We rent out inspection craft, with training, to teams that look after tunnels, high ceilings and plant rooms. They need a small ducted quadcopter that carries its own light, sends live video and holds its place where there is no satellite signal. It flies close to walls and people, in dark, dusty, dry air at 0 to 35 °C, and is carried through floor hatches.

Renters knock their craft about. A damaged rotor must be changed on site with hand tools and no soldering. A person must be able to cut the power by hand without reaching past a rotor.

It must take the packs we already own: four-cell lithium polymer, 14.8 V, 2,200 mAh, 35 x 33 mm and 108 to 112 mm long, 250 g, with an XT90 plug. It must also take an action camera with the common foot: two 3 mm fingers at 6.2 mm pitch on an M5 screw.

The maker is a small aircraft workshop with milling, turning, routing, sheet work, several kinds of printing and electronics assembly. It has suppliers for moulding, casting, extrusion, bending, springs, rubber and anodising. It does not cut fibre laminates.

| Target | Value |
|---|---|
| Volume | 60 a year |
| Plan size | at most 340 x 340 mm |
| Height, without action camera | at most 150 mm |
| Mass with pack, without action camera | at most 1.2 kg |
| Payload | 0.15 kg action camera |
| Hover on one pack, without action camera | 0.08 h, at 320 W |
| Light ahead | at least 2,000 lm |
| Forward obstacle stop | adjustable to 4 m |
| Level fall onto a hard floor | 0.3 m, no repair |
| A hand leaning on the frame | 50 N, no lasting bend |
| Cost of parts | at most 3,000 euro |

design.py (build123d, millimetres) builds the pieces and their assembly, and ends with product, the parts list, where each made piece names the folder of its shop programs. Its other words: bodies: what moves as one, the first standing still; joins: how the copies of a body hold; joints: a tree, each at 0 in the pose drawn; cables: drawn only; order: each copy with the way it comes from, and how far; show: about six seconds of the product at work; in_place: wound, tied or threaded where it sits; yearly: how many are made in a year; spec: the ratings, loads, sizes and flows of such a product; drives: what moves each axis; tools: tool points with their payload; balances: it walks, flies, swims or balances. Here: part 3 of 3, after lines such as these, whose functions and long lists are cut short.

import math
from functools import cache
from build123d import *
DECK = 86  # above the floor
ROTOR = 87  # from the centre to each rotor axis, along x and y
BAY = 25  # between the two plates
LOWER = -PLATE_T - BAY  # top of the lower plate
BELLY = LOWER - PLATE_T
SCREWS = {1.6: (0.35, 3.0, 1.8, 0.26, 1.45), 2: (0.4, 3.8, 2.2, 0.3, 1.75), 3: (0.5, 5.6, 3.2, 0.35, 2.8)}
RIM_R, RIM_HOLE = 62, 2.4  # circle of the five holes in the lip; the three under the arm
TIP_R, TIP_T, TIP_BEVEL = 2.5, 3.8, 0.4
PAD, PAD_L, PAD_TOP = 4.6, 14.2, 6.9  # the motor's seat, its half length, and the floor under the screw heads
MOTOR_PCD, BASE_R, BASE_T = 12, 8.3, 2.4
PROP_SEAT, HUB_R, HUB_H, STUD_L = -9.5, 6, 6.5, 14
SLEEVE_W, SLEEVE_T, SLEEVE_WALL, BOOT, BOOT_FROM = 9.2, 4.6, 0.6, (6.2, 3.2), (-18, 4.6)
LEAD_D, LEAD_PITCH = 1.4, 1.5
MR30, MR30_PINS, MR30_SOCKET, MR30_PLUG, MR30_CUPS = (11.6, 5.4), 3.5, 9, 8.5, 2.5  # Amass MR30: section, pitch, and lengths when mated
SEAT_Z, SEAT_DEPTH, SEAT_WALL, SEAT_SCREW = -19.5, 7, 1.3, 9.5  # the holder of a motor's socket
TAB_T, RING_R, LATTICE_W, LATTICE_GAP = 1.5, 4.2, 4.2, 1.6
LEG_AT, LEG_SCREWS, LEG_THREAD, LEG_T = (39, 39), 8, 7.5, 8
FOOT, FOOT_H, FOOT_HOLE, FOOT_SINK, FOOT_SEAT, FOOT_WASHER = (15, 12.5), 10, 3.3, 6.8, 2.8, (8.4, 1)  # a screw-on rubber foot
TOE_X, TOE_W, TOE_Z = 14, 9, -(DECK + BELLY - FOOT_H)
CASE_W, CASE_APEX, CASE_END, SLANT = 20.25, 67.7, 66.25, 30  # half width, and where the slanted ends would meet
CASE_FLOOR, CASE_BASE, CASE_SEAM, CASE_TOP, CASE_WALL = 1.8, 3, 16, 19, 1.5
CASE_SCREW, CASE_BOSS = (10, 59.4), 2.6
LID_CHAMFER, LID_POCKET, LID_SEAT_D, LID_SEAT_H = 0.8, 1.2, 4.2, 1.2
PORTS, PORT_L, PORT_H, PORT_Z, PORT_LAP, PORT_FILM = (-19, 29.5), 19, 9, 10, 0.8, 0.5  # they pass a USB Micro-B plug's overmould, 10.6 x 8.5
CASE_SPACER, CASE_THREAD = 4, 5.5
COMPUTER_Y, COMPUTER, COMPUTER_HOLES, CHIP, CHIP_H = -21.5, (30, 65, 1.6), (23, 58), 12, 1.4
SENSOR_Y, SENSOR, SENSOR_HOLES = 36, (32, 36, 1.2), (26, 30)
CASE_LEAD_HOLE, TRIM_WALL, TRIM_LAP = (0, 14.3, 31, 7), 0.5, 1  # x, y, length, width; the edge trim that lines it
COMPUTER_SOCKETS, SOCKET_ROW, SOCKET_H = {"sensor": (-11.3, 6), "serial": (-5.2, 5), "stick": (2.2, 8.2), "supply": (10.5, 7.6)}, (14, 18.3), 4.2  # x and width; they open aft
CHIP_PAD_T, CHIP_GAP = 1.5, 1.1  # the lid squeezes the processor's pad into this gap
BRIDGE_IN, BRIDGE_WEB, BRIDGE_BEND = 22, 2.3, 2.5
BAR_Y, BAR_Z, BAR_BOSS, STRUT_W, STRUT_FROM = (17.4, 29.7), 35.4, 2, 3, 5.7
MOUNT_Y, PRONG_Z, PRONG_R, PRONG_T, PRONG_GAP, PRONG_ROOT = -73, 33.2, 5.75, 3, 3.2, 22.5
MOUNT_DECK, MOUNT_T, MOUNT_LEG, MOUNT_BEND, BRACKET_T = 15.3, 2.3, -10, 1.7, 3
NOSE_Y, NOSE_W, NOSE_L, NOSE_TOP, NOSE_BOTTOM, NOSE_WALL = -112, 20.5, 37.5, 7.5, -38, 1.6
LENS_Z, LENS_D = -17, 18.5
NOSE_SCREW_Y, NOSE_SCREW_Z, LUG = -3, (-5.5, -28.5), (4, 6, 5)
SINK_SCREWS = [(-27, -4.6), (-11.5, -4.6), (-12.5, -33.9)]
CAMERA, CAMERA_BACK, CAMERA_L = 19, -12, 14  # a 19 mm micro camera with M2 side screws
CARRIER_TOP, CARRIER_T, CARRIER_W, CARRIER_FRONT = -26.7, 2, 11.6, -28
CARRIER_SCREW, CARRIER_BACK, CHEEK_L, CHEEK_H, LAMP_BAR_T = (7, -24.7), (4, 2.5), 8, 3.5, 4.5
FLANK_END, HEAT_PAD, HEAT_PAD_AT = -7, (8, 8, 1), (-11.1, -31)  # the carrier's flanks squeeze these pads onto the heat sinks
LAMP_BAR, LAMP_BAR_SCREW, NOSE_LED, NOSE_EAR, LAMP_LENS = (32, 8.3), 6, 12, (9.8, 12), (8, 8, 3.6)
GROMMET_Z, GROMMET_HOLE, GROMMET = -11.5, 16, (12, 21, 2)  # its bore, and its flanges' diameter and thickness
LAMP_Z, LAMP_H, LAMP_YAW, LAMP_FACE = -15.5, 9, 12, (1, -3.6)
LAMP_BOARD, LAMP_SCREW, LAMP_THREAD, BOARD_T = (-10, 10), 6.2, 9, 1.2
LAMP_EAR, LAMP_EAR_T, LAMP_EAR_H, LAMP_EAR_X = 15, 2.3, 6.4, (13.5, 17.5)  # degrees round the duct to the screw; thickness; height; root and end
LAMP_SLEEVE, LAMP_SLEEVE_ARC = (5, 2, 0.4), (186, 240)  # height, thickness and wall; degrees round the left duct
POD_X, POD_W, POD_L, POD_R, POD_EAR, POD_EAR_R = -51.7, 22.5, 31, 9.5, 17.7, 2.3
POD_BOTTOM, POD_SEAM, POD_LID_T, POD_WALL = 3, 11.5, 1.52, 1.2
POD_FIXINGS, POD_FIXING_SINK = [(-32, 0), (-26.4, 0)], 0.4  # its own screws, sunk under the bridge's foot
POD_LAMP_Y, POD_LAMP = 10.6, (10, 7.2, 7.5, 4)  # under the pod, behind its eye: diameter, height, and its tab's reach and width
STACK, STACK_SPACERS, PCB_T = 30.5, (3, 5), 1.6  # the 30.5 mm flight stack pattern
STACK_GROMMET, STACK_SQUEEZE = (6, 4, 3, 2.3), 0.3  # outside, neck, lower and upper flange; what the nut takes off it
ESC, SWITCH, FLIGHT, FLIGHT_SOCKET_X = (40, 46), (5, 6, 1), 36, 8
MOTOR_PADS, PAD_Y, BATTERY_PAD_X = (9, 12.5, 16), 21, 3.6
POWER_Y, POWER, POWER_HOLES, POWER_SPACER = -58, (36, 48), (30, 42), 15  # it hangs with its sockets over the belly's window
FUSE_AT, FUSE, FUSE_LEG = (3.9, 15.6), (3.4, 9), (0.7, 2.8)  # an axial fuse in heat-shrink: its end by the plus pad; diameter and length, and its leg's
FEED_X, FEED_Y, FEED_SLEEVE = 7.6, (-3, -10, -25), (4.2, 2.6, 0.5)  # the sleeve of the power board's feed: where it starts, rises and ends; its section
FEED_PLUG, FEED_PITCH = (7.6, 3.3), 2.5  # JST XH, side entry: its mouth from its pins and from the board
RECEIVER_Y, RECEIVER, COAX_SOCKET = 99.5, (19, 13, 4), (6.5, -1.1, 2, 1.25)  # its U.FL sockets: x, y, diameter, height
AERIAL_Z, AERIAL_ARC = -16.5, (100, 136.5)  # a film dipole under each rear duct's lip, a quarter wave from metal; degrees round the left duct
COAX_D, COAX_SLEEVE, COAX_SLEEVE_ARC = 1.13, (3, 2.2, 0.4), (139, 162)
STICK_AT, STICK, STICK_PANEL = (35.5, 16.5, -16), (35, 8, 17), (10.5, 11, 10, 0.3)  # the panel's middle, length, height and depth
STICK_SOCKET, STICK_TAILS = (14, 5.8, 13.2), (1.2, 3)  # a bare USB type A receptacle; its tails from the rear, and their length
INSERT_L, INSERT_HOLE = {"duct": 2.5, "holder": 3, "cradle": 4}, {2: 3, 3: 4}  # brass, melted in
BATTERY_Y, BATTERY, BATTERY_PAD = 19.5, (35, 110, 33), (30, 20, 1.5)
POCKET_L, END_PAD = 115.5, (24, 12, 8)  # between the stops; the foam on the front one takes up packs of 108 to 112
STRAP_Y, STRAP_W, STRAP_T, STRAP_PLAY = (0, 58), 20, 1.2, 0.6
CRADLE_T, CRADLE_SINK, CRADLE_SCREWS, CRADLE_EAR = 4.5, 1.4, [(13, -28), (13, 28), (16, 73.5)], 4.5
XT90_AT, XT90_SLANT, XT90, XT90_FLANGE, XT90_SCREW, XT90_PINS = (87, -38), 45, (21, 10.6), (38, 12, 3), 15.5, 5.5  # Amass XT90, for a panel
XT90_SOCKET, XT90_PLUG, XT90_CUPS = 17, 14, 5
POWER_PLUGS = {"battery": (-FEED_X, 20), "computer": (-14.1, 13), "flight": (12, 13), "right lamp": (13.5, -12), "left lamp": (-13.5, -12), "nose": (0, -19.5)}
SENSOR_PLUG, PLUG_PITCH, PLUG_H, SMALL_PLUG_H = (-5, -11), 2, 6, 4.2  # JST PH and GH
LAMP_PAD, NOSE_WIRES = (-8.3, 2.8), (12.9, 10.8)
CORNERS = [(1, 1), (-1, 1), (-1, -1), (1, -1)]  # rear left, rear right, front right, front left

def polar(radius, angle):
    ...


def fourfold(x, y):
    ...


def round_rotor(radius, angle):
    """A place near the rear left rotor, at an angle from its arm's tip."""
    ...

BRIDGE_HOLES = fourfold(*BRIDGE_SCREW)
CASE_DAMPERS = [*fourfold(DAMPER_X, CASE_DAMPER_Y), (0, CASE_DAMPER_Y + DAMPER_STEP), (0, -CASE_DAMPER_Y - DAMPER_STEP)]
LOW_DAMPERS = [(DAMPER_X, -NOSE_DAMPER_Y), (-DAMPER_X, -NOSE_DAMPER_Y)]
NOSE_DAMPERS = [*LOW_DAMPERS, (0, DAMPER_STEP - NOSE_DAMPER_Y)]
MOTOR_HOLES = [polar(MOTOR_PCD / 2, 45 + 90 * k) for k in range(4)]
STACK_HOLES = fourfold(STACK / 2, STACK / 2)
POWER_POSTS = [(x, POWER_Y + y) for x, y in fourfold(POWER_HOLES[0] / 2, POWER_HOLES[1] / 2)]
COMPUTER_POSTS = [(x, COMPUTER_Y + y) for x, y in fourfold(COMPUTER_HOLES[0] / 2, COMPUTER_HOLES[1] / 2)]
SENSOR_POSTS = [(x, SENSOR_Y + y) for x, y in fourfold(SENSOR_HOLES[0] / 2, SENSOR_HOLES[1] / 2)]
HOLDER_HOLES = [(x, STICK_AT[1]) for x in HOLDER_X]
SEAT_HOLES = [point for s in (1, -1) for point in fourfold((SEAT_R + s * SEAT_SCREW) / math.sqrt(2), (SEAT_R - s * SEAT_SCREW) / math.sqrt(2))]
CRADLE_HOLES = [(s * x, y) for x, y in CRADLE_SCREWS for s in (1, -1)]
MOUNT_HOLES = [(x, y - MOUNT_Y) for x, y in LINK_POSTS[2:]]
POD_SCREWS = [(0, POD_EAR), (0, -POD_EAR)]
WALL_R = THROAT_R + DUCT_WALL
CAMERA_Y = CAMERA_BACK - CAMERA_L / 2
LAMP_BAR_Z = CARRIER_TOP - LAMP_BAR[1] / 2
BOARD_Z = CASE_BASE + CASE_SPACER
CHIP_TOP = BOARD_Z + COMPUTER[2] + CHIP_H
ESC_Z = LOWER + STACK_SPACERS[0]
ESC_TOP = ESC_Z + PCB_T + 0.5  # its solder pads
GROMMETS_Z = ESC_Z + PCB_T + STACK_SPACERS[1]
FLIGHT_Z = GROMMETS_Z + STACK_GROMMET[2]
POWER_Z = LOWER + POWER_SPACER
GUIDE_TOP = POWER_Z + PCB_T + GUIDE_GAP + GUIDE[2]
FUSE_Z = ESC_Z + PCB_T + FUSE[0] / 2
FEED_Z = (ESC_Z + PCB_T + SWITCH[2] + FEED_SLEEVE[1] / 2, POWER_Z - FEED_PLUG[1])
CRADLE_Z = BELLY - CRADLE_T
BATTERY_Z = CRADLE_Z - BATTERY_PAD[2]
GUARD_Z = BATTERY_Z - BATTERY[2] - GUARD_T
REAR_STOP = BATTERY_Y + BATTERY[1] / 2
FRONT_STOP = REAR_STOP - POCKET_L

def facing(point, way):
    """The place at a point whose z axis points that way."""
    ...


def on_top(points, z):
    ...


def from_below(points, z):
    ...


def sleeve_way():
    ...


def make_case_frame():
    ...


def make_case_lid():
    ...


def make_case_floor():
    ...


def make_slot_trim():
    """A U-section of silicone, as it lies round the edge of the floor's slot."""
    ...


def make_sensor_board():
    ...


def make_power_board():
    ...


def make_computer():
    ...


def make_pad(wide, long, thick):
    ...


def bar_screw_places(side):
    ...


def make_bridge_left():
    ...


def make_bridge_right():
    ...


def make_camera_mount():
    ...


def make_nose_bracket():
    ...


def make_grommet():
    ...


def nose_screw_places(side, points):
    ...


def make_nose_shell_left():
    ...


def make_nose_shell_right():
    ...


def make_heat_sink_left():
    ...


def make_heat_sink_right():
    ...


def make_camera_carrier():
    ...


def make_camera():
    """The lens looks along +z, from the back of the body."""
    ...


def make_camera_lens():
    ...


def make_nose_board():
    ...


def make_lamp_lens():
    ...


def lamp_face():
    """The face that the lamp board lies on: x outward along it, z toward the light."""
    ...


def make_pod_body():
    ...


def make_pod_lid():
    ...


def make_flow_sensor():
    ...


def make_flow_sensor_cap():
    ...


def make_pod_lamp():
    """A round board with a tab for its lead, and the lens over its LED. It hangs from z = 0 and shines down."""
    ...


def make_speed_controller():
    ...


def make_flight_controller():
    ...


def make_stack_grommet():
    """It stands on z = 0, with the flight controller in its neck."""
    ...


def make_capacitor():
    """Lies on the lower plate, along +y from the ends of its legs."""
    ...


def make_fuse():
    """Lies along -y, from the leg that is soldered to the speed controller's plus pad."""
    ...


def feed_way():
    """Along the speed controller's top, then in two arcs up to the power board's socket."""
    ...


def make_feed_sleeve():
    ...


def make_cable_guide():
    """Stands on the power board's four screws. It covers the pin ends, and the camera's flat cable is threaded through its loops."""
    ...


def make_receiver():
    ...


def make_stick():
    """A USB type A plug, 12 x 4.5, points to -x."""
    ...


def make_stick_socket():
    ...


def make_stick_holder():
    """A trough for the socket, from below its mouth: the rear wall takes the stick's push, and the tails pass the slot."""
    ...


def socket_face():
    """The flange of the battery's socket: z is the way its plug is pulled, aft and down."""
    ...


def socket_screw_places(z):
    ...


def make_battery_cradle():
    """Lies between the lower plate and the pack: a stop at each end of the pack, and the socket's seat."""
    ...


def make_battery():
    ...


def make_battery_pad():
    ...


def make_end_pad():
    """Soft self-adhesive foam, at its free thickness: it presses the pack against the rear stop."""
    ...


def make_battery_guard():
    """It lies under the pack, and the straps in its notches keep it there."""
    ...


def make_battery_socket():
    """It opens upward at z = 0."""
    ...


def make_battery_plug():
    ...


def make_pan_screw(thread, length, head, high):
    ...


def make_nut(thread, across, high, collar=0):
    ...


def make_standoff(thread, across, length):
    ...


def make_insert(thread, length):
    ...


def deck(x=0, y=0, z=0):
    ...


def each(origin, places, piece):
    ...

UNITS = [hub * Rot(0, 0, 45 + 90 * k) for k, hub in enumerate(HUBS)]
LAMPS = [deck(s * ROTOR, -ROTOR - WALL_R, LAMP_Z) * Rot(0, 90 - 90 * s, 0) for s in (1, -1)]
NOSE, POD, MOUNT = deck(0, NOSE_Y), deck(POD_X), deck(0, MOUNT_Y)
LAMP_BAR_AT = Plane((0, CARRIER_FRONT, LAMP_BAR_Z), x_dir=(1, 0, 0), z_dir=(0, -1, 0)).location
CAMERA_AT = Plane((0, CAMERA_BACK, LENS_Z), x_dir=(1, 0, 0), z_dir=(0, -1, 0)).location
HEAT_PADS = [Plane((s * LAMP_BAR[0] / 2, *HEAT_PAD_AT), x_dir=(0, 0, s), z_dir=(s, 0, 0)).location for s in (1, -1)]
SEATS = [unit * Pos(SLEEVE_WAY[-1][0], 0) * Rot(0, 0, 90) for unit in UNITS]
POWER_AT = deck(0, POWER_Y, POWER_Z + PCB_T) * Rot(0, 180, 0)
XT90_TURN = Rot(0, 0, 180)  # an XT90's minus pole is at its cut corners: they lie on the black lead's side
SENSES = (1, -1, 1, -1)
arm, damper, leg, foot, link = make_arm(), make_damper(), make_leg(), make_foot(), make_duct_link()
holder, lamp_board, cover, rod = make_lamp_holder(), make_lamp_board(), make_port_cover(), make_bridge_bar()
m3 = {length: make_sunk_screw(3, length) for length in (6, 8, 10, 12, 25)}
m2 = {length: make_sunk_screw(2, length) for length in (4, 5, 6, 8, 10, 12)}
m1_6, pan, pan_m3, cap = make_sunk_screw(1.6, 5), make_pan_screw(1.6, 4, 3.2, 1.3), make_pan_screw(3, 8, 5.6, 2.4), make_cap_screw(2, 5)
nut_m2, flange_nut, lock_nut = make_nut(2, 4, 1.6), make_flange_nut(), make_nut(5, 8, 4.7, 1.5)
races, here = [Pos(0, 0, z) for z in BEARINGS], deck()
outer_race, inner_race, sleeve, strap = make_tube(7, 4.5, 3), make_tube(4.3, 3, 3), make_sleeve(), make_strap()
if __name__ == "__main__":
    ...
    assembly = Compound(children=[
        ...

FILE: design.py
        *each(here, [*on_top([*CASE_DAMPERS, *NOSE_DAMPERS], 0), *on_top(LOW_DAMPERS, LOWER)], damper),  # Damper
        here * make_case_frame(),  # Case frame-1
        here * make_case_lid(),  # Case lid-1
        here * make_case_floor(),  # Case floor-1
        deck(*CASE_LEAD_HOLE[:2]) * make_slot_trim(),  # Slot trim-1
        *[deck(CASE_W, y, PORT_Z) * cover for y in PORTS],  # Port cover
        *each(here, on_top(fourfold(*CASE_SCREW), CASE_TOP - LID_SEAT_H), cap),  # Lid screw
        *each(here, from_below(fourfold(*CASE_SCREW), CASE_FLOOR), m2[5]),  # Floor screw
        deck(0, COMPUTER_Y, BOARD_Z) * make_computer(),  # Computer-1
        deck(0, COMPUTER_Y, CHIP_TOP) * make_pad(CHIP, CHIP, CHIP_PAD_T),  # Processor pad-1
        deck(0, SENSOR_Y, BOARD_Z) * make_sensor_board(),  # Sensor board-1
        *each(here, on_top([*COMPUTER_POSTS, *SENSOR_POSTS], CASE_BASE), make_standoff(2, 4, CASE_SPACER)),  # Case spacer
        *each(here, from_below([*COMPUTER_POSTS, *SENSOR_POSTS], CASE_FLOOR), m2[10]),  # Case board screw
        *each(here, [*on_top(COMPUTER_POSTS, BOARD_Z + COMPUTER[2]), *on_top(SENSOR_POSTS, BOARD_Z + SENSOR[2])], nut_m2),  # Case board nut
        here * make_bridge_left(),  # Bridge left-1
        here * make_bridge_right(),  # Bridge right-1
        *[deck(0, y, BAR_Z) * Rot(0, 90, 0) * rod for y in BAR_Y],  # Bridge bar
        *each(here, [*bar_screw_places(1), *bar_screw_places(-1)], m1_6),  # Bar screw
        *each(here, on_top(BRIDGE_HOLES, BRIDGE_WEB), m3[8]),  # Bridge screw
        MOUNT * make_camera_mount(),  # Camera mount-1
        *each(MOUNT, on_top(MOUNT_HOLES, BRACKET_T), m3[10]),  # Mount screw
        NOSE * make_nose_bracket(),  # Nose bracket-1
        NOSE * facing((0, TAB_T, GROMMET_Z), (0, 1, 0)) * make_grommet(),  # Grommet-1
        NOSE * make_nose_shell_left(),  # Nose shell left-1
        NOSE * make_nose_shell_right(),  # Nose shell right-1
        NOSE * make_heat_sink_left(),  # Heat sink left-1
        NOSE * make_heat_sink_right(),  # Heat sink right-1
        *each(NOSE, [place for s in (1, -1) for place in nose_screw_places(s, SINK_SCREWS)], m2[4]),  # Sink screw
        *each(NOSE, [place for s in (1, -1) for place in nose_screw_places(s, [(NOSE_SCREW_Y, z) for z in NOSE_SCREW_Z])], m2[5]),  # Shell screw
        *each(NOSE, HEAT_PADS, make_pad(*HEAT_PAD)),  # Heat pad
        NOSE * make_camera_carrier(),  # Camera carrier-1
        *each(NOSE, [facing((s * CARRIER_SCREW[0], TAB_T, CARRIER_SCREW[1]), (0, 1, 0)) for s in (1, -1)], m2[5]),  # Carrier screw
        NOSE * CAMERA_AT * make_camera(),  # Camera-1
        NOSE * CAMERA_AT * make_camera_lens(),  # Camera lens-1
        *each(NOSE, [facing((s * CARRIER_W, CAMERA_Y, LENS_Z), (s, 0, 0)) for s in (1, -1)], m2[5]),  # Camera screw
        NOSE * LAMP_BAR_AT * make_nose_board(),  # Nose board-1
        *each(NOSE * LAMP_BAR_AT, on_top([(LAMP_BAR_SCREW, 0), (-LAMP_BAR_SCREW, 0)], BOARD_T), pan),  # Lamp screw
        *each(NOSE * LAMP_BAR_AT, on_top([(NOSE_LED, 0), (-NOSE_LED, 0)], BOARD_T), make_lamp_lens()),  # Lamp lens
        POD * make_pod_body(),  # Pod body-1
        POD * make_pod_lid(),  # Pod lid-1
        POD * make_flow_sensor(),  # Flow sensor-1
        POD * Pos(0, 0, POD_SEAM + POD_LID_T + 2.5) * make_flow_sensor_cap(),  # Flow sensor cap-1
        POD * Pos(0, POD_LAMP_Y, POD_BOTTOM) * make_pod_lamp(),  # Pod lamp-1
        *each(POD, on_top(POD_SCREWS, POD_SEAM + POD_LID_T), m1_6),  # Pod screw
        *each(here, on_top(POD_FIXINGS, -POD_FIXING_SINK), m2[6]),  # Pod foot screw
        deck(z=ESC_Z) * make_speed_controller(),  # Speed controller-1
        deck(0, PAD_Y - 2.8, ESC_TOP) * make_capacitor(),  # Capacitor-1
        deck(*FUSE_AT, FUSE_Z) * make_fuse(),  # Fuse-1
        here * make_feed_sleeve(),  # Feed sleeve-1

        deck(z=FLIGHT_Z) * make_flight_controller(),  # Flight controller-1
        *each(here, from_below(STACK_HOLES, BELLY), m3[25]),  # Stack screw
        *each(here, on_top(STACK_HOLES, LOWER), make_standoff(3, 5.5, STACK_SPACERS[0])),  # Low stack spacer
        *each(here, on_top(STACK_HOLES, ESC_Z + PCB_T), make_standoff(3, 5.5, STACK_SPACERS[1])),  # High stack spacer
        *each(here, on_top(STACK_HOLES, GROMMETS_Z), make_stack_grommet()),  # Stack grommet
        *each(here, on_top(STACK_HOLES, FLIGHT_Z + PCB_T + STACK_GROMMET[3] - STACK_SQUEEZE), make_nut(3, 5.5, 2.4, 1.6)),  # Stack nut
        POWER_AT * make_power_board(),  # Power board-1
        *each(here, on_top(POWER_POSTS, LOWER), make_standoff(2, 4, POWER_SPACER)),  # Power board spacer
        deck(0, POWER_Y, POWER_Z + PCB_T) * make_cable_guide(),  # Cable guide-1
        *each(here, on_top(POWER_POSTS, GUIDE_TOP), make_pan_screw(2, 10, 4, 1.6)),  # Power board screw
        deck(0, RECEIVER_Y, LOWER) * make_receiver(),  # Receiver-1
        deck(*STICK_AT[:2], LOWER) * make_stick_holder(),  # Stick holder-1
        *each(here, from_below([*HOLDER_HOLES, *SEAT_HOLES], LOWER), make_insert(2, INSERT_L["holder"])),  # Insert
        *each(here, from_below([*HOLDER_HOLES, *SEAT_HOLES], BELLY), m2[5]),  # Holder screw
        deck(*STICK_AT) * make_stick_socket(),  # Stick socket-1
        deck(*STICK_AT) * make_stick(),  # WiFi stick-1
        here * make_battery_cradle(),  # Battery cradle-1
        *each(here, from_below(CRADLE_HOLES, CRADLE_Z + CRADLE_SINK), m3[8]),  # Cradle screw
        *[deck(0, y, BATTERY_Z) * make_battery_pad() for y in STRAP_Y],  # Battery pad
        deck(0, FRONT_STOP, BATTERY_Z - END_PAD[1] / 2) * Rot(-90, 0, 0) * make_end_pad(),  # End pad-1
        deck(0, BATTERY_Y, BATTERY_Z) * make_battery(),  # Battery-1
        deck(0, BATTERY_Y, GUARD_Z) * make_battery_guard(),  # Battery guard-1
        *[deck(0, y) * strap for y in STRAP_Y],  # Battery strap
        here * socket_face() * XT90_TURN * make_battery_socket(),  # Battery socket-1
        here * socket_face() * XT90_TURN * make_battery_plug(),  # Battery plug-1
        *each(here, socket_screw_places(-XT90_FLANGE[2]), make_insert(3, INSERT_L["cradle"])),  # Cradle insert
        *each(here, socket_screw_places(0), pan_m3),  # Socket screw
    ])


# Cables

def lead(d, finish, *corners):
    """A cable on the frame along corners measured from the deck, bent at each to 3.2 diameters, or as wide as there is room for."""
    points = [Vector(p) + Vector(0, 0, DECK) for p in corners]
    ways = [(b - a).normalized() for a, b in zip(points, points[1:])]
    runs = [0, *(d * max(0.7, 3.2 * math.tan(math.radians(a.get_angle(b)) / 2)) for a, b in zip(ways, ways[1:])), 0]
    fits = [1, *(min(1, (b - a).length / max(r + s, 0.01)) for a, b, r, s in zip(points, points[1:], runs, runs[1:])), 1]
    runs = [run * min(pair) for run, pair in zip(runs, zip(fits, fits[1:]))]
    through = [(p, way) for k, way in enumerate(ways) for p in (points[k] + way * runs[k], points[k + 1] - way * runs[k + 1])]
    through = [(p, way) for k, (p, way) in enumerate(through) if k == 0 or (p - through[k - 1][0]).length > 0.3]
    return {"d": d, "finish": finish, "through": [["frame", [round(v, 2) for v in p], [round(v, 3) for v in way]] for p, way in through]}


def off_deck(place):
    return place.position - Vector(0, 0, DECK)


def motor_leads(unit, strand):
    """One of a motor's three poles: from the base through the sleeve to its plug, and from the socket onto its pad of the speed controller."""
    (sx, sy), way, side, steps = CORNERS[unit], sleeve_way(), strand - 1, 12
    along = [(Vector(0.3 - BASE_R, 0, PAD - 1.3), LEAD_PITCH), (Vector(1 - PAD_L, 0, PAD - 1.1), LEAD_PITCH), (Vector(BOOT_FROM[0], 0, BOOT_FROM[1]), LEAD_PITCH)]
    along += [(way @ (k / steps), LEAD_PITCH + (MR30_PINS - 0.4 - LEAD_PITCH) * (k / steps) ** 3) for k in range(steps + 1)]
    rank, low, pad = 2 - strand if sx * sy > 0 else strand, LOWER + 0.8, ESC_TOP + LEAD_D / 2
    cup, bend, out = (off_deck(SEATS[unit] * Pos(side * MR30_PINS, y, z)) for y, z in ((0, SEAT_Z - MR30_CUPS + 0.5), (0, low), (7, low)))
    return [lead(LEAD_D, "black rubber", *(off_deck(UNITS[unit] * Pos(p + Vector(0, side * pitch, 0))) for p, pitch in along)),
            lead(LEAD_D, "black rubber", cup, bend, out, (sx * (MOTOR_PADS[rank] + 2), sy * (PAD_Y + 7.5 - 2 * rank), pad), (sx * MOTOR_PADS[rank], sy * PAD_Y, pad))]


def power_plug(name, x=0, y=0, bend=None):
    """Where a lead leaves a socket of the power board, downward, or the height below it at which it turns."""
    return x - POWER_PLUGS[name][0], POWER_Y + POWER_PLUGS[name][1] + y, bend or POWER_Z - (SMALL_PLUG_H if name == "flight" else PLUG_H)


def lamp_lead(side, pole, finish):
    """From the power board, round the outside of a front duct in its sleeve, and through the holder's loop to the lamp board."""
    pin, face, plug, (start, end) = side * pole, LAMPS[side < 0] * lamp_face().location, ("left lamp", "right lamp")[side < 0], LAMP_SLEEVE_ARC
    z, low = LAMP_Z + pin * 1.2, -24.2 + 0.8 * pin  # the right lamp is the left one turned over: its anode is the lower pad
    turns = [(2.5, start - 12), *((LAMP_SLEEVE[1] / 2, start - 3 + (end - start + 6) * k / 10) for k in range(11)), (3.5, 250)]
    round_duct = [(side * (ROTOR + x), y - ROTOR, z) for x, y in (polar(WALL_R + gap, angle) for gap, angle in turns)]
    ends = [off_deck(face * Pos(x, pole * y, h)) for x, y, h in ((LAMP_BOARD[0] - 1.6, 1.3, -3.2), (LAMP_BOARD[0] - 3.6, 1.7, 4.9), (LAMP_PAD[0] + 0.8, LAMP_PAD[1], BOARD_T + 0.55))]
    return lead(1, finish, power_plug(plug, y=pin), power_plug(plug, y=pin, bend=low), power_plug(plug, side * 10, pin, low), *round_duct, *ends)


def battery_leads(side, finish):
    """One pole: from the pack in a slack loop to its plug, and from the socket to the speed controller."""
    x, pad = side * XT90_PINS, side * BATTERY_PAD_X
    tail, loop, cup, bend = ((socket_face() * Pos(x, 0, z)).position for z in (XT90_PLUG, XT90_PLUG + 15, -XT90_SOCKET - XT90_CUPS, -XT90_SOCKET - XT90_CUPS - 8))
    return [lead(4.3, finish, tail, loop, (side * 14, REAR_STOP + 13.5, GUARD_Z - 4), (side * 10, REAR_STOP, GUARD_Z + 7)),
            lead(4.3, finish, cup, bend, (x, PAD_Y + 11, bend.Z), (pad, PAD_Y + 2, ESC_TOP + 2.7), (pad, PAD_Y - 2, ESC_TOP + 2.5))]


def feed_lead(pole, finish):
    """From the fuse (1) or the speed controller's minus pad (-1), through the sleeve, and level into the power board's socket."""
    way, across, steps = feed_way(), Vector(pole * LEAD_PITCH / 2, 0, 0), 8
    plus = [(FUSE_AT[0], FUSE_AT[1] - FUSE[1], FUSE_Z), (FUSE_AT[0], FUSE_AT[1] - FUSE[1] - 2, FEED_Z[0]), way @ 0 + across + Vector(0, 3, 0)]
    minus = [(-BATTERY_PAD_X, PAD_Y - 4.5, ESC_TOP + LEAD_D / 2), (-BATTERY_PAD_X, 9, FEED_Z[0]), way @ 0 + across + Vector(0, 2, 0)]
    mouth = (FEED_X + pole * FEED_PITCH / 2, POWER_Y + POWER_PLUGS["battery"][1] + FEED_PLUG[0], FEED_Z[1])
    return lead(LEAD_D, finish, *(plus if pole > 0 else minus), *(way @ (k / steps) + across for k in range(1, steps + 1)), mouth)


def aerial_lead(side):
    """From the receiver, out between duct link and tail post, and round the duct in its sleeve to the aerial."""
    (x, y, _, high), (start, end) = COAX_SOCKET, (COAX_SLEEVE_ARC[1] + 3, AERIAL_ARC[1])
    y, z = RECEIVER_Y + y, LOWER + RECEIVER[2] + high
    round_duct = [(side * (ROTOR + u), ROTOR + v, AERIAL_Z) for u, v in (polar(WALL_R + COAX_SLEEVE[1] / 2, start + (end - start) * k / 12) for k in range(13))]
    return lead(COAX_D, "black rubber", (side * x, y, z), (side * 26, y, z), (side * 31.5, y - 4, AERIAL_Z), *round_duct)


def nose_lead(side):
    """From the power board, with slack for the dampers, through the nose bracket to one ear of the nose board.
    The two cross: pins 1 to 3 (5 V, anode, ground) go to the right ear, pins 4 to 6 (data, clock, cathode) to the left."""
    x, z, hole, lane, low = side * (NOSE_WIRES[0] + 0.4), LAMP_BAR_Z + NOSE_WIRES[1], GROMMET_Z - 3.2, side * 3.4, LOWER + 3
    crossing = (-lane, NOSE_Y + 23 + 2.5 * side, low), (lane, NOSE_Y + 9 + 2.5 * side, hole)
    return lead(1.8, "black rubber", power_plug("nose", -lane), power_plug("nose", -lane, bend=low), *crossing, (lane, NOSE_Y - 4.5, hole), (x, NOSE_Y - 10.5, z + 2), (x, NOSE_Y + CARRIER_FRONT, z))


def into_case(socket, x, z, across=0):
    """The way up through the main plate and the case's floor, and in a service loop to one of the computer's sockets."""
    y, high, to = CASE_LEAD_HOLE[1] + 1, CASE_SEAM - 1, COMPUTER_SOCKETS[socket][0] + across
    return (x, y, z), (x, y, high), ((x + to) / 2, SOCKET_MOUTH + 11.5, high), (to, SOCKET_MOUTH + 5, COMPUTER_PLUG_Z), (to, SOCKET_MOUTH, COMPUTER_PLUG_Z)


def computer_lead(pole, finish):
    """One pole of the 5 V, from an outer pin of the power board's three-way socket, round its edge to the computer."""
    x, pin, out, high = 12 - 0.65 * pole, -PLUG_PITCH * pole, 7.4 - 0.5 * pole, -4.2
    return lead(1.2, finish, power_plug("computer", y=pin), power_plug("computer", y=pin, bend=-24), power_plug("computer", out, -1 - pole, -24), power_plug("computer", out, -1 - pole, high), (x, -24, high), *into_case("supply", x, high, -0.65 * pole))


def sensor_lead(side, finish):
    """A twisted pair from the sensor board to the computer: 5 V and clock, or ground and data."""
    x, y, to = SENSOR_PLUG[0] + side, SENSOR_Y + SENSOR_PLUG[1] - 2.5, COMPUTER_SOCKETS["sensor"][0] + side
    return lead(0.9, finish, (x, y, COMPUTER_PLUG_Z), (x, y - 5, COMPUTER_PLUG_Z), ((x + to) / 2, 9, CASE_SEAM - 2), (to, SOCKET_MOUTH + 5, COMPUTER_PLUG_Z), (to, SOCKET_MOUTH, COMPUTER_PLUG_Z))


SOCKET_MOUTH, COMPUTER_PLUG_Z = COMPUTER_Y + SOCKET_ROW[1], BOARD_Z + COMPUTER[2] + SOCKET_H / 2
FLIGHT_PLUG, FLIGHT_PLUG_Z, POD_CAP = FLIGHT / 2 - 0.5, FLIGHT_Z + PCB_T + 1.5, POD_SEAM + POD_LID_T + 6.5
TAILS_X, TAILS_Y = STICK_AT[0] - STICK_SOCKET[0] + STICK_TAILS[0], STICK_AT[1] - STICK_SOCKET[1] / 2 - STICK_TAILS[1]
RIBBON_Y, RIBBON_Z, RIBBON_LOW = CASE_LEAD_HOLE[1] - 2, BOARD_Z + COMPUTER[2] + 1, GUIDE_TOP + 0.3
CABLES = [
    *(cable for unit in range(4) for strand in range(3) for cable in motor_leads(unit, strand)),
    *(lamp_lead(side, pole, finish) for side in (1, -1) for pole, finish in ((1, "red rubber"), (-1, "black rubber"))),
    *battery_leads(1, "red rubber"), *battery_leads(-1, "black rubber"), feed_lead(1, "red rubber"), feed_lead(-1, "black rubber"),
    nose_lead(1), nose_lead(-1), aerial_lead(1), aerial_lead(-1),
    lead(0.7, "grey rubber", (0, -22.5, ESC_TOP + 1), (0, -25.6, ESC_TOP + 1), (0, -25.6, FLIGHT_Z - 1.5), (0, -FLIGHT_PLUG, FLIGHT_Z - 1.5)),  # speed controller to flight controller
    lead(1.4, "black rubber", (-FLIGHT_SOCKET_X, -FLIGHT_PLUG, FLIGHT_PLUG_Z), (-FLIGHT_SOCKET_X, -26, FLIGHT_PLUG_Z), (-10, -32, -24), power_plug("flight", bend=-24), power_plug("flight")),  # flight controller to power board
    lead(1.4, "black rubber", (-7, RECEIVER_Y - RECEIVER[1] / 2, LOWER + 2), (-7, 88, LOWER + 2), (-14, 78, -20), (-12, 50, FLIGHT_PLUG_Z), (0, 28, FLIGHT_PLUG_Z), (0, FLIGHT_PLUG, FLIGHT_PLUG_Z)),  # receiver to flight controller
    lead(1.8, "black rubber", (POD_X, 0, POD_CAP), (POD_X + 1, 3, POD_CAP + 6), (POD_X + 7, 15, POD_CAP + 1), (-33, 21, 10), (-28, 21, 2), (-28, 19, FLIGHT_PLUG_Z), (-26, 0, FLIGHT_PLUG_Z), (-FLIGHT_PLUG, 0, FLIGHT_PLUG_Z)),  # flow sensor to flight controller
    lead(0.9, "black rubber", (POD_X + 6.3, POD_LAMP_Y, POD_BOTTOM - BOARD_T - 0.5), (-40, 14, 1.3), (-27, 14, 1.3), (-27, 14, -9), (-23, 3.3, FLIGHT_PLUG_Z), (-FLIGHT_PLUG, 2.2, FLIGHT_PLUG_Z)),  # pod lamp to flight controller
    lead(1, "black rubber", (FLIGHT_SOCKET_X, -FLIGHT_PLUG, FLIGHT_PLUG_Z), (FLIGHT_SOCKET_X, -23, FLIGHT_PLUG_Z), (FLIGHT_SOCKET_X, -23, -4.6), *into_case("serial", 7, -4.6)),  # flight controller to computer
    computer_lead(1, "red rubber"), computer_lead(-1, "black rubber"),
    sensor_lead(-1, "red rubber"), sensor_lead(1, "black rubber"),
    lead(1.4, "black rubber", (TAILS_X, TAILS_Y, STICK_AT[2]), (TAILS_X, 4, STICK_AT[2]), (TAILS_X - 1, 4, -6.5), (9, 4, -6.5), *into_case("stick", 9, -6.5)),  # stick to computer
    lead(0.3, "#c9853a plastic", (0, NOSE_Y + CAMERA_BACK, GROMMET_Z), (0, NOSE_Y + 8, GROMMET_Z), (0, NOSE_Y + 14, GROMMET_Z - 2.5), (0, NOSE_Y + 23, RIBBON_LOW), (0, RIBBON_Y, RIBBON_LOW), (0, RIBBON_Y, RIBBON_Z), (0, COMPUTER_Y + 32, RIBBON_Z)),  # camera to computer
]


# Product

RED, CARBON, NYLON = "#b5101e anodised", "#17171a anodised", "#2b2a2d plastic"
THRUST, HAND, LANDING = 6, 50, 400  # N: a rotor at full speed; a hand that leans on the craft; a foot in a level fall from 0.3 m
ROTOR_SHARE, PACK_SHARE = 0.05, 0.26  # of the craft's mass: a rotor unit's, as felt at the arm's crown, and what hangs in the straps
MOTOR = "brushless outrunner motor 2203.5, 2850 KV, 16.8 V 20 A, shaft M5"
RUBBER_FOOT = "rubber foot 15 x 10, screw hole M3, 5 kg"


def made(material, finish, *names):
    return {name: {"folder": name.lower().replace(" ", "_"), "material": material, "finish": finish} for name in names}


def bought(name, what, material, finish, grams, **more):
    return {name: {"bought": what, "material": material, "finish": finish, "grams": grams, **more}}


def thread(d, start, end, male=False):
    return {"male": male, "d": d, "pitch": {5: 0.8}.get(d) or SCREWS[d][0], "from": list(start), "to": list(end)}


def sunk(d, length, *names, finish="stainless steel"):
    grams, neck = round(0.0058 * d * d * (length + d * 0.6), 2), (d - SCREWS[d][1]) / 2
    return {name: {"bought": f"countersunk screw DIN 965 TX M{d}x{length}", "material": "stainless steel", "finish": finish, "grams": grams, "threads": [thread(d, (0, 0, neck), (0, 0, SCREWS[d][3] - length), True)]} for name in names}


def standoff(name, d, length, material, finish, grams):
    return bought(name, f"hexagon spacer M{d} x {length}, threaded through", material, finish, grams, threads=[thread(d, (0, 0, 0), (0, 0, length))])


def copies(name, *numbers):
    """copies("Pin", 3) gives Pin-1 to Pin-3; copies("Pin", 4, 6) gives Pin-4 to Pin-6."""
    return [f"{name}-{k}" for k in range(numbers[0] if len(numbers) > 1 else 1, numbers[-1] + 1)]


def share(name, unit, count):
    return copies(name, unit * count + 1, (unit + 1) * count)


def put(names, way=None, travel=30):
    step = {"put": [names] if isinstance(names, str) else names}
    return {**step, "from": [round(v, 4) for v in way], "travel": travel} if way else step


ABOVE, BELOW, LEFT, RIGHT, AFT, AHEAD = (0, 0, 1), (0, 0, -1), (1, 0, 0), (-1, 0, 0), (0, 1, 0), (0, -1, 0)
PULL = (0, *polar(1, -XT90_SLANT))
ROTORS = ["rear left rotor", "rear right rotor", "front right rotor", "front left rotor"]
DUCTS = ["Rear duct-1", "Rear duct-2", "Front right duct-1", "Front left duct-1"]
PROPELLERS = ["Anticlockwise propeller-1", "Clockwise propeller-1", "Anticlockwise propeller-2", "Clockwise propeller-2"]
HOLDERS = {"Stick holder-1": (1, 2), **{f"Socket holder-{k}": (k + 2, k + 6) for k in range(1, 5)}}  # and their inserts


def motor_fixed(k):
    return [*(f"Motor {name}-{k + 1}" for name in ("base", "stator", "windings")), *share("Motor bearing outer ring", k, 2)]


def motor_turning(k):
    return [*(f"Motor {name}-{k + 1}" for name in ("bell", "magnet ring", "shaft", "clip")), *share("Motor bearing inner ring", k, 2)]


def lamp_steps(n):
    side = 1 - 2 * n
    light, ears = (*polar(1, side * LAMP_YAW - 90), 0), [(*polar(1, s * LAMP_EAR - 90), 0) for s in (1, -1)]
    inserts, screws = ([put(copy, way) for copy, way in zip(share(name, n, 2), ears)] for name in ("Duct insert", "Lamp holder screw"))
    return [*inserts, put(f"Lamp holder-{n + 1}", AHEAD), *screws, put(f"Lamp liner-{n + 1}", AHEAD), put(f"Lamp board-{n + 1}", light), put(share("Lamp screw", n, 2), light),
            {"put": [f"Lamp sleeve-{n + 1}"], "in_place": "threaded"}]


def aerial_steps(n):
    outward = polar(1, sum(AERIAL_ARC) / 2)
    return [put(f"Aerial-{n + 1}", ((1 - 2 * n) * outward[0], outward[1], 0)), {"put": [f"Aerial sleeve-{n + 1}"], "in_place": "threaded"}]


def holder_steps(name, inserts):
    """A printed holder gets its inserts on the bench, and is screwed on from the belly."""
    return [{"group": name, "steps": [put(name), put([f"Insert-{k}" for k in inserts], BELOW)]}, put(f"@{name}", ABOVE), put([f"Holder screw-{k}" for k in inserts], BELOW)]


def unit_steps(k):
    """A duct with its lamp or aerial, and the arm with its motor, built on the bench."""
    arm = [put(f"Arm-{k + 1}"), put([*motor_fixed(k), *motor_turning(k)], BELOW, 40), put(share("Motor screw", k, 4), ABOVE), {"put": [f"Sleeve-{k + 1}"], "in_place": "threaded"}]
    steps = [put(DUCTS[k]), *(lamp_steps(3 - k) if k > 1 else aerial_steps(k)), {"group": f"arm {k + 1}", "steps": arm}, put(f"@arm {k + 1}", ABOVE, 50),
             put(f"Tip screw-{k + 1}", BELOW), put(share("Rim screw", k, 2), ABOVE), put(share("Rim nut", k, 2), BELOW)]
    return [{"group": f"unit {k + 1}", "steps": steps}, put(f"@unit {k + 1}", ABOVE, 60), put(f"Motor plug-{k + 1}", ABOVE, 6)]


def nose_side_steps(n, side, way):
    return [{"group": f"nose {side}", "steps": [put(f"Heat sink {side}-1"), put(f"Nose shell {side}-1", way), put(share("Sink screw", n, 3), way)]},
            put(f"Heat pad-{n + 1}", way), put(f"@nose {side}", way, 40), put(share("Shell screw", n, 2), way)]


product = {
    "name": "Ducted inspection quadcopter",
    "yearly": 60,
    "pieces": {
        **made("aluminium 7075-T6", CARBON, "Main plate", "Lower plate", "Case floor"),
        **made("aluminium 7075-T6", RED, "Arm", "Camera mount", "Bridge left", "Bridge right", "Bridge bar"),
        **made("aluminium 6061-T6", RED, "Duct link", "Leg", "Lamp holder", "Case frame", "Case lid", "Nose bracket", "Heat sink left", "Heat sink right", "Pod body"),
        **made("aluminium 5052-H32", RED, "Pod lid"), **made("aluminium 6061-T6", "black anodised", "Camera carrier"),
        **made("PA12", NYLON, "Rear duct", "Front left duct", "Front right duct", "Nose shell left", "Nose shell right", "Stick holder", "Socket holder", "Battery cradle", "Cable guide"),
        **made("PET", "#ee1c2c plastic", "Port cover"), **made("rubber CR", "black rubber", "Battery pad"), **made("foam", "black foam", "End pad"), **made("PC", "white plastic", "Lamp lens"), **made("PC", "black plastic", "Battery guard"),
        **made("FR4", "white plastic", "Lamp board"), **made("FR4", "black plastic", "Nose board", "Power board"), **made("FR4", "green plastic", "Sensor board"),
        **bought("Motor base", MOTOR, "aluminium 7075", "black anodised", 1.6, threads=[thread(2, (*p, PAD), (*p, PAD - BASE_T)) for p in MOTOR_HOLES]),
        **bought("Motor stator", MOTOR, "silicon steel", "steel", 4.3), **bought("Motor windings", MOTOR, "copper", "copper", 3.8),
        **bought("Motor bearing outer ring", MOTOR, "bearing steel", "steel", 0.25), **bought("Motor bearing inner ring", MOTOR, "bearing steel", "steel", 0.1),
        **bought("Motor magnet ring", MOTOR, "steel with 14 neodymium magnets", "blackened steel", 5.6), **bought("Motor bell", MOTOR, "aluminium 7075", "#c9a24a anodised", 2),
        **bought("Motor shaft", MOTOR, "titanium", "steel", 1.7, threads=[thread(5, (0, 0, PROP_SEAT), (0, 0, PROP_SEAT - STUD_L), True)]), **bought("Motor clip", MOTOR, "spring steel", "steel", 0.05),
        **bought("Anticlockwise propeller", "propeller 4 x 3 inch, three blades, anticlockwise, 5 mm bore", "PC", "clear", 2.4),
        **bought("Clockwise propeller", "propeller 4 x 3 inch, three blades, clockwise, 5 mm bore", "PC", "clear", 2.4),
        "Propeller nut": {"bought": "ISO7040 M5", "finish": "blackened steel"},
        **bought("Sleeve", "braided cable sleeve 10 mm, flat, with a heat-shrink end", "fabric", "#1d1e20 fabric", 0.65, flexible=True),
        **bought("Lamp liner", "silicone sleeve, bore 4, wall 0.4, cut 3 long", "silicone", "black rubber", 0.02, flexible=True),
        **bought("Lamp sleeve", "heat-shrink tube 4.8 mm, cut 53 long", "rubber", "black rubber", 0.3, flexible=True),
        **bought("Aerial sleeve", "heat-shrink tube 3.2 mm, cut 23 long", "rubber", "black rubber", 0.1, flexible=True),
        **bought("Feed sleeve", "silicone-coated glass fibre sleeve, bore 2.5, cut 23 long", "silicone", "black rubber", 0.15, flexible=True),
        **bought("Slot trim", "silicone edge trim, U-section for 1.2 mm sheet, cut 70 long", "silicone", "black rubber", 0.2, flexible=True),
        **bought("Grommet", "rubber grommet for a 16 mm hole, 16 x 12, 1.5 mm panel", "rubber", "black rubber", 1.38, flexible=True),
        **bought("Stack grommet", "silicone damping grommet M3 for 4 mm holes in a 1.6 mm board", "silicone", "#3a6fd0 rubber", 0.15),
        **bought("Foot", RUBBER_FOOT, "rubber", "black rubber", 1.53), **bought("Foot washer", RUBBER_FOOT, "zinc steel", "zinc steel", 0.37),
        **bought("Damper", "silicone vibration damper 9.3 x 13.7 for 5.6 mm holes", "silicone", "#ff6a3c rubber", 0.8),
        **standoff("Standoff", 3, BAY, "aluminium", RED, 1.4), **standoff("Low stack spacer", 3, STACK_SPACERS[0], "aluminium", "aluminium", 0.17), **standoff("High stack spacer", 3, STACK_SPACERS[1], "PA6", "black plastic", 0.11),
        **standoff("Case spacer", 2, CASE_SPACER, "PA6", "black plastic", 0.05), **standoff("Power board spacer", 2, POWER_SPACER, "aluminium", "aluminium", 0.45),
        "Press nut": {"bought": "CLINCH M3"}, "Insert": {"bought": "INSERT M2x3"}, "Duct insert": {"bought": "INSERT M2x2.5"}, "Cradle insert": {"bought": "INSERT M3x4"},
        "Case board nut": {"bought": "ISO4032 M2"}, "Stack nut": {"bought": "ISO10511 M3"}, "Lid screw": {"bought": "ISO4762 M2x5", "finish": "blackened steel"},
        "Lamp screw": {"bought": "ISO7045 M1.6x4"}, "Power board screw": {"bought": "ISO7045 M2x10"}, "Foot screw": {"bought": "ISO7045 M3x8"}, "Socket screw": {"bought": "ISO7045 M3x8"},
        **bought("Rim nut", "flange nut M2, flange 5", "steel", "blackened steel", 0.2, threads=[thread(2, (0, 0, 0), (0, 0, 2.2))]),
        **bought("Tip screw", "wafer head screw M2x6, head 5", "steel", "blackened steel", 0.27, threads=[thread(2, (0, 0, 0), (0, 0, -6), True)]),
        **sunk(3, 6, "Tail screw"), **sunk(3, 8, "Leg screw", "Belly screw", "Link screw", "Bridge screw", "Cradle screw"), **sunk(3, 10, "Mount screw"), **sunk(3, 12, "Arm screw"), **sunk(3, 25, "Stack screw"),
        **sunk(2, 4, "Sink screw", finish="blackened steel"), **sunk(2, 5, "Motor screw", "Shell screw", "Lamp holder screw", finish="blackened steel"),
        **sunk(2, 5, "Floor screw", "Carrier screw", "Camera screw", "Holder screw"), **sunk(2, 6, "Small belly screw", "Pod foot screw"), **sunk(2, 8, "Duct screw"), **sunk(2, 10, "Case board screw"), **sunk(2, 12, "Rim screw"),
        **sunk(1.6, 5, "Bar screw", "Pod screw"),
        **bought("Speed controller", "four-channel brushless speed controller 35 A, 3 to 6 cells, 30.5 mm pattern", "FR4", "#1c2a4a plastic", 13),
        **bought("Flight controller", "flight controller STM32H7 with gyro and 5 V regulator, 30.5 mm pattern", "FR4", "#1d6fa5 plastic", 8),
        **bought("Capacitor", "electrolytic capacitor 470 uF 35 V, low ESR, 10 x 16", "aluminium", "#16402e plastic", 2),
        **bought("Receiver", "diversity radio receiver 2.4 GHz 5 V, with two U.FL sockets", "FR4", "black plastic", 2),
        **bought("Aerial", "self-adhesive film dipole 2.4 GHz, 35 x 9, for plastic walls, with 1.13 mm coaxial lead and U.FL plug", "polyimide", "black plastic", 0.6, flexible=True),
        **bought("Fuse", "axial fuse 7 A 125 V, very fast, 2.8 x 7.1, in heat-shrink tube", "ceramic", "black plastic", 0.3),
        **bought("Computer", "single-board computer 65 x 30, four cores with video encoder, USB host and camera port, 5 V 2.5 W", "FR4", "green plastic", 11),
        **bought("Heat pad", "soft adhesive thermal pad 8 x 8 x 1", "silicone", "grey rubber", 0.2), **bought("Processor pad", "soft thermal pad 12 x 12 x 1.5", "silicone", "grey rubber", 0.6),
        **bought("Camera", "HD micro camera 19 mm, MIPI CSI-2, 3.3 V 0.4 W", "aluminium and glass", "#141416 plastic", 10, threads=[thread(2, (s * CAMERA / 2, 0, CAMERA_L / 2), (s * (CAMERA / 2 - 4), 0, CAMERA_L / 2)) for s in (1, -1)]),
        **bought("Camera lens", "HD micro camera 19 mm, MIPI CSI-2, 3.3 V 0.4 W", "glass", "#3a4050 plastic", 0.1),
        **bought("Flow sensor", "optical flow and range sensor 5 V, tracks from 9 lux", "aluminium and glass", "aluminium", 7), **bought("Flow sensor cap", "optical flow and range sensor 5 V, tracks from 9 lux", "rubber", "black rubber", 0.3),
        **bought("Pod lamp", "white LED 120 lm at 0.3 A with 40 degree lens, on a 10 mm aluminium-core board with a resistor for 5 V", "aluminium and PC", "white plastic", 1),
        **bought("WiFi stick", "USB Wi-Fi adapter 5 V", "ABS", "#0e0e12 plastic", 7), **bought("Stick socket", "USB type A receptacle, bare shell, right-angle solder tails", "steel", "steel", 1.8),
        **bought("Battery", "lithium polymer pack 14.8 V 2200 mAh 45C with protection board and thermistor", "lithium polymer", "#202024 plastic", 250),
        **bought("Battery strap", "hook and loop strap 20 x 250", "fabric", "#303034 fabric", 5, flexible=True),
        **bought("Battery socket", "XT90 panel socket 90 A", "PA6", "black plastic", 10), **bought("Battery plug", "XT90 plug 90 A", "PA6", "black plastic", 8),
        **bought("Motor socket", "MR30 three-pole socket 30 A", "PA6", "black plastic", 1), **bought("Motor plug", "MR30 three-pole plug 30 A, with its cover", "PA6", "black plastic", 1.2),
    },
    "bodies": {"frame": ["Main plate-1"], **{name: [*motor_turning(k), PROPELLERS[k], f"Propeller nut-{k + 1}"] for k, name in enumerate(ROTORS)}},
    # Heat paste lies under the lamp boards and between carrier and nose bracket.
    # Every screw and plain nut gets a medium thread lock; the propellers' and the stack's nuts have a nylon ring. The screws through the ducts' lips get 0.06 N m.
    "joins": [
        *[[name, "Main plate-1", "press"] for name in copies("Press nut", 2)], *[[name, "Lower plate-1", "press"] for name in copies("Press nut", 3, 8)],  # their toothed collars clinch into the plate
        # Knurled, and melted in with a hot tip
        *[[f"Insert-{k}", name, "press"] for name, inserts in HOLDERS.items() for k in inserts], *[[name, "Battery cradle-1", "press"] for name in copies("Cradle insert", 2)],
        *[[name, DUCTS[3 - n], "press"] for n in (0, 1) for name in share("Duct insert", n, 2)],
        # Plugs, held by their sprung contacts and pulled by hand
        ["WiFi stick-1", "Stick socket-1", "press"], ["Battery plug-1", "Battery socket-1", "press"], *[[f"Motor plug-{k}", f"Motor socket-{k}", "press"] for k in range(1, 5)],
        *[[name, held, "tie"] for name in copies("Battery strap", 2) for held in ("Lower plate-1", "Battery-1", "Battery guard-1")],  # drawn tight through a buckle and closed by hook and loop
        # Self-adhesive, or on double-sided tape, and peeled off to change them
        *[[name, "Case frame-1", "glue"] for name in copies("Port cover", 2)], ["Receiver-1", "Lower plate-1", "glue"], *[[name, "Battery cradle-1", "glue"] for name in (*copies("Battery pad", 2), "End pad-1")],
        *[[f"Aerial-{k + 1}", DUCTS[k], "glue"] for k in (0, 1)], ["Processor pad-1", "Computer-1", "glue"], *[[name, "Camera carrier-1", "glue"] for name in copies("Heat pad", 2)],
        # Silicone adhesive
        *[[name, "Nose board-1", "glue"] for name in copies("Lamp lens", 2)], *[[f"Lamp liner-{k}", f"Lamp holder-{k}", "glue"] for k in (1, 2)], *[[f"Lamp sleeve-{k}", DUCTS[-k], "glue"] for k in (1, 2)], ["Capacitor-1", "Lower plate-1", "glue"],
        *[[f"Aerial sleeve-{k + 1}", DUCTS[k], "glue"] for k in (0, 1)], ["Feed sleeve-1", "Speed controller-1", "glue"], ["Slot trim-1", "Case floor-1", "glue"],
        # Epoxy
        ["Stick socket-1", "Stick holder-1", "glue"], *[[f"Motor socket-{k}", f"Socket holder-{k}", "glue"] for k in range(1, 5)],
        ["Pod lamp-1", "Pod body-1", "glue"],  # a heat-conducting one
        ["Capacitor-1", "Speed controller-1", "solder"], ["Fuse-1", "Speed controller-1", "solder"],
    ],
    "joints": [{"name": name, "type": "hinge", "on": "frame", "moves": name, "at": [x, y, DECK], "axis": [0, 0, sense]} for name, (x, y), sense in zip(ROTORS, fourfold(ROTOR, ROTOR), SENSES)],
    # Direct drives: 3.35 mN m an ampere gives the rated torque at 13 A and the peak at 19 A.
    "drives": [{"joint": name, "by": [f"Motor stator-{k + 1}", f"Motor magnet ring-{k + 1}"], "rated": 0.04, "peak": 0.06, "speed": 180000, "brake": False} for k, name in enumerate(ROTORS)],
    "tools": [{"on": "Camera mount-1", "at": [0, MOUNT_Y, DECK + PRONG_Z], "payload_kg": 0.15}],
    "balances": True,
    # Supply rails:
    #   14.8 V from the pack by XT90 and 12 AWG silicone leads to the speed controller: 22 A in a hover, 78 A for seconds. Pulling the plug, aft from under the tail, stops the craft.
    #   14.8 V, 1.9 A from the speed controller to the power board by a sleeved 20 AWG PTFE pair, fused at 7 A on the speed controller's plus pad, and at 4 A on the board.
    #   5 V, 1 A from the flight controller's own regulator (fed by the speed controller's flat cable) to receiver, flow sensor and pod lamp. The lamp takes 0.3 A of it, and its pair shares the flow sensor's plug.
    #   5 V, 2 A from the power board to the nose board's sensors and the computer, and from there to sensor board, Wi-Fi stick and, as 3.3 V, camera. The computer's plug has three ways, a duct lamp's two.
    #   1.32 A, at about 5.8 V, from the power board to each of two strings of two LEDs, by 24 AWG PTFE leads. An LED takes 3.6 W, of which 2 W or less is heat.
    # Drivers and inputs:
    #   Each motor: one 35 A channel of the speed controller, by three 20 AWG PTFE leads and an MR30 plug under the sleeve's end. It senses the rotor and brakes electrically: no encoder, no brake.
    #   Speed controller: DShot from the flight controller. Receiver, which brings the pilot's disarm switch that cuts the motors, and flow sensor: its serial inputs.
    #   Aerials: one coaxial lead each to the receiver, which takes the stronger signal.
    #   Range sensor and the nose board's thermometer: I2C by the nose leads and the power board to the flight controller, whose dimming signal takes the same lead to the power board.
    #   It holds the four lamps ahead to 80% power in flight, and dims them to a quarter while the rotors give no cooling air, and as far as it takes to keep the nose board under 60 C.
    #   Sensor board: I2C to the computer. Camera: CSI-2 by a 22-way flat cable, 11.5 wide, to the computer, which encodes the video. Stick: the computer's USB host socket. Computer to flight controller: serial.
    # A lead of several cores is drawn as one, and the small plugs are left off
    "cables": CABLES,
    "order": [
        put("Lower plate-1"), put(copies("Press nut", 3, 8), ABOVE), put(copies("Damper", 10, 11), ABOVE),
        put(copies("Leg", 4), BELOW, 50), put(copies("Leg screw", 8), ABOVE), put([*copies("Foot", 4), *copies("Foot washer", 4)], BELOW), put(copies("Foot screw", 4), BELOW),
        put(copies("Stack screw", 4), BELOW), put(copies("Low stack spacer", 4), ABOVE),
        put([*copies("Standoff", 10), *copies("Duct link", 4), *copies("Power board spacer", 4)], ABOVE), put([*copies("Belly screw", 14), *copies("Small belly screw", 8)], BELOW),
        *[step for name, inserts in HOLDERS.items() for step in holder_steps(name, inserts)],
        # The speed controller's leads are soldered while it lies open
        put("Speed controller-1", ABOVE), put("Capacitor-1", ABOVE), put(["Fuse-1", "Feed sleeve-1"], ABOVE), put([*copies("Motor socket", 4), "Stick socket-1"], ABOVE), put(copies("High stack spacer", 4), ABOVE),
        {"group": "flight controller", "steps": [put("Flight controller-1"), put(copies("Stack grommet", 4), ABOVE)]}, put("@flight controller", ABOVE), put(copies("Stack nut", 4), ABOVE),
        {"group": "cradle", "steps": [put("Battery cradle-1"), put(copies("Cradle insert", 2), PULL), put(copies("Battery pad", 2), BELOW), put("End pad-1", BELOW)]},
        put("@cradle", BELOW, 60), put(copies("Cradle screw", 6), BELOW),
        # The supply leads are drawn out through the cradle and soldered to the socket before it goes in
        put("Battery socket-1", PULL), put(copies("Socket screw", 2), PULL),
        put(["Power board-1", "Receiver-1"], ABOVE), put("Cable guide-1", ABOVE), put(copies("Power board screw", 4), ABOVE),
        # The bay's leads are plugged now, and the camera's flat cable is threaded through its guide and taped to it; it and the computer's leads go up through the main plate's middle window
        {"group": "pod", "steps": [put("Pod body-1"), put("Pod lamp-1", BELOW), put(["Flow sensor-1", "Flow sensor cap-1"], ABOVE), put("Pod lid-1", ABOVE), put(copies("Pod screw", 2), ABOVE)]},
        {"group": "deck", "steps": [put("Main plate-1"), put(copies("Press nut", 2), BELOW), put(copies("Damper", 9), ABOVE), put("@pod", RIGHT, 60), put(copies("Pod foot screw", 2), ABOVE)]},
        put("@deck", ABOVE), put([*copies("Tail screw", 2), *copies("Link screw", 2)], ABOVE),
        {"group": "case", "steps": [
            put("Case floor-1"), put("Slot trim-1", ABOVE), put(copies("Case board screw", 8), BELOW), put(copies("Case spacer", 8), ABOVE), put(["Computer-1", "Sensor board-1"], ABOVE), put(copies("Case board nut", 8), ABOVE),
            put("Case frame-1", ABOVE), put(copies("Floor screw", 4), BELOW)]},
        put("@case", ABOVE),

        {"group": "nose", "steps": [
            put("Camera carrier-1"), put(["Camera-1", "Camera lens-1"], ABOVE), put("Camera screw-1", LEFT), put("Camera screw-2", RIGHT), put("Nose board-1", BELOW), put(copies("Lamp screw", 5, 6), AHEAD), put(copies("Lamp lens", 2), AHEAD),
            put("Nose bracket-1", AFT), put(copies("Carrier screw", 2), AFT), put("Grommet-1", AFT)]},
        {"put": ["@nose"], "path": [[0, 0, 3.5], [0, -60, 0]]},
        # Camera and computer are plugged while nose and case are open; the nose's and the lamps' plugs go into the power board from the belly
        *nose_side_steps(0, "left", LEFT), *nose_side_steps(1, "right", RIGHT),
        put("Processor pad-1", ABOVE), put("Case lid-1", ABOVE), put(copies("Lid screw", 4), ABOVE), put(copies("Port cover", 2), LEFT),
        put("Camera mount-1", ABOVE), put(copies("Mount screw", 2), ABOVE),
        *[step for k in range(4) for step in unit_steps(k)], put([*copies("Arm screw", 8), *copies("Duct screw", 4)], ABOVE),
        # The aerials are plugged into the receiver from the tail
        {"group": "bridge", "steps": [put("Bridge left-1"), put(copies("Bridge bar", 2), RIGHT), put(copies("Bar screw", 2), LEFT), put("Bridge right-1", RIGHT), put(copies("Bar screw", 3, 4), RIGHT)]},
        put("@bridge", ABOVE), put(copies("Bridge screw", 4), ABOVE), put("WiFi stick-1", LEFT),
        put(PROPELLERS, BELOW), put(copies("Propeller nut", 4), BELOW),
        # The straps stay in the lower plate's slots from one pack to the next; the pack goes in nose first, against the foam
        put("Battery-1", BELOW, 50), put("Battery guard-1", BELOW), {"put": copies("Battery strap", 2), "in_place": "threaded"}, put("Battery plug-1", PULL, 15),
    ],
    "show": [{"light": True, "seconds": 1}, {"move": {name: 720 for name in ROTORS}, "seconds": 2}, {"move": {name: 3600 for name in ROTORS}, "seconds": 3, "steady": True}],
    "spec": {
        "size": [302, 302, None], "volts": 14.8, "watts": 320, "run_hours": 0.08,
        "grams": 910,
        "loads": [
            {"on": "Arm-1", "newtons": THRUST, "way": ABOVE, "at": [ROTOR, ROTOR, DECK + PAD]},  # the four are alike
            {"on": "Arm-1", "newtons": 4 * LANDING * ROTOR_SHARE, "way": BELOW, "at": [ROTOR, ROTOR, DECK + PAD]},
            {"on": "Arm-1", "newtons": HAND, "way": BELOW, "at": [*round_rotor(RIM_R, 0), DECK + TIP_T]},
            {"on": "Battery-1", "newtons": 4 * LANDING * PACK_SHARE, "way": BELOW, "at": [0, BATTERY_Y, DECK + BATTERY_Z - BATTERY[2] / 2]},
            {"on": "Camera mount-1", "newtons": HAND, "way": BELOW, "at": [0, MOUNT_Y, DECK + PRONG_Z]},
            {"on": "Bridge bar-1", "newtons": HAND, "way": BELOW, "at": [0, BAR_Y[0], DECK + BAR_Z]},
            {"on": "Leg-1", "newtons": LANDING, "way": ABOVE, "at": [LEG_AT[0] + TOE_X, LEG_AT[1], FOOT_H]},
        ],
    },
}
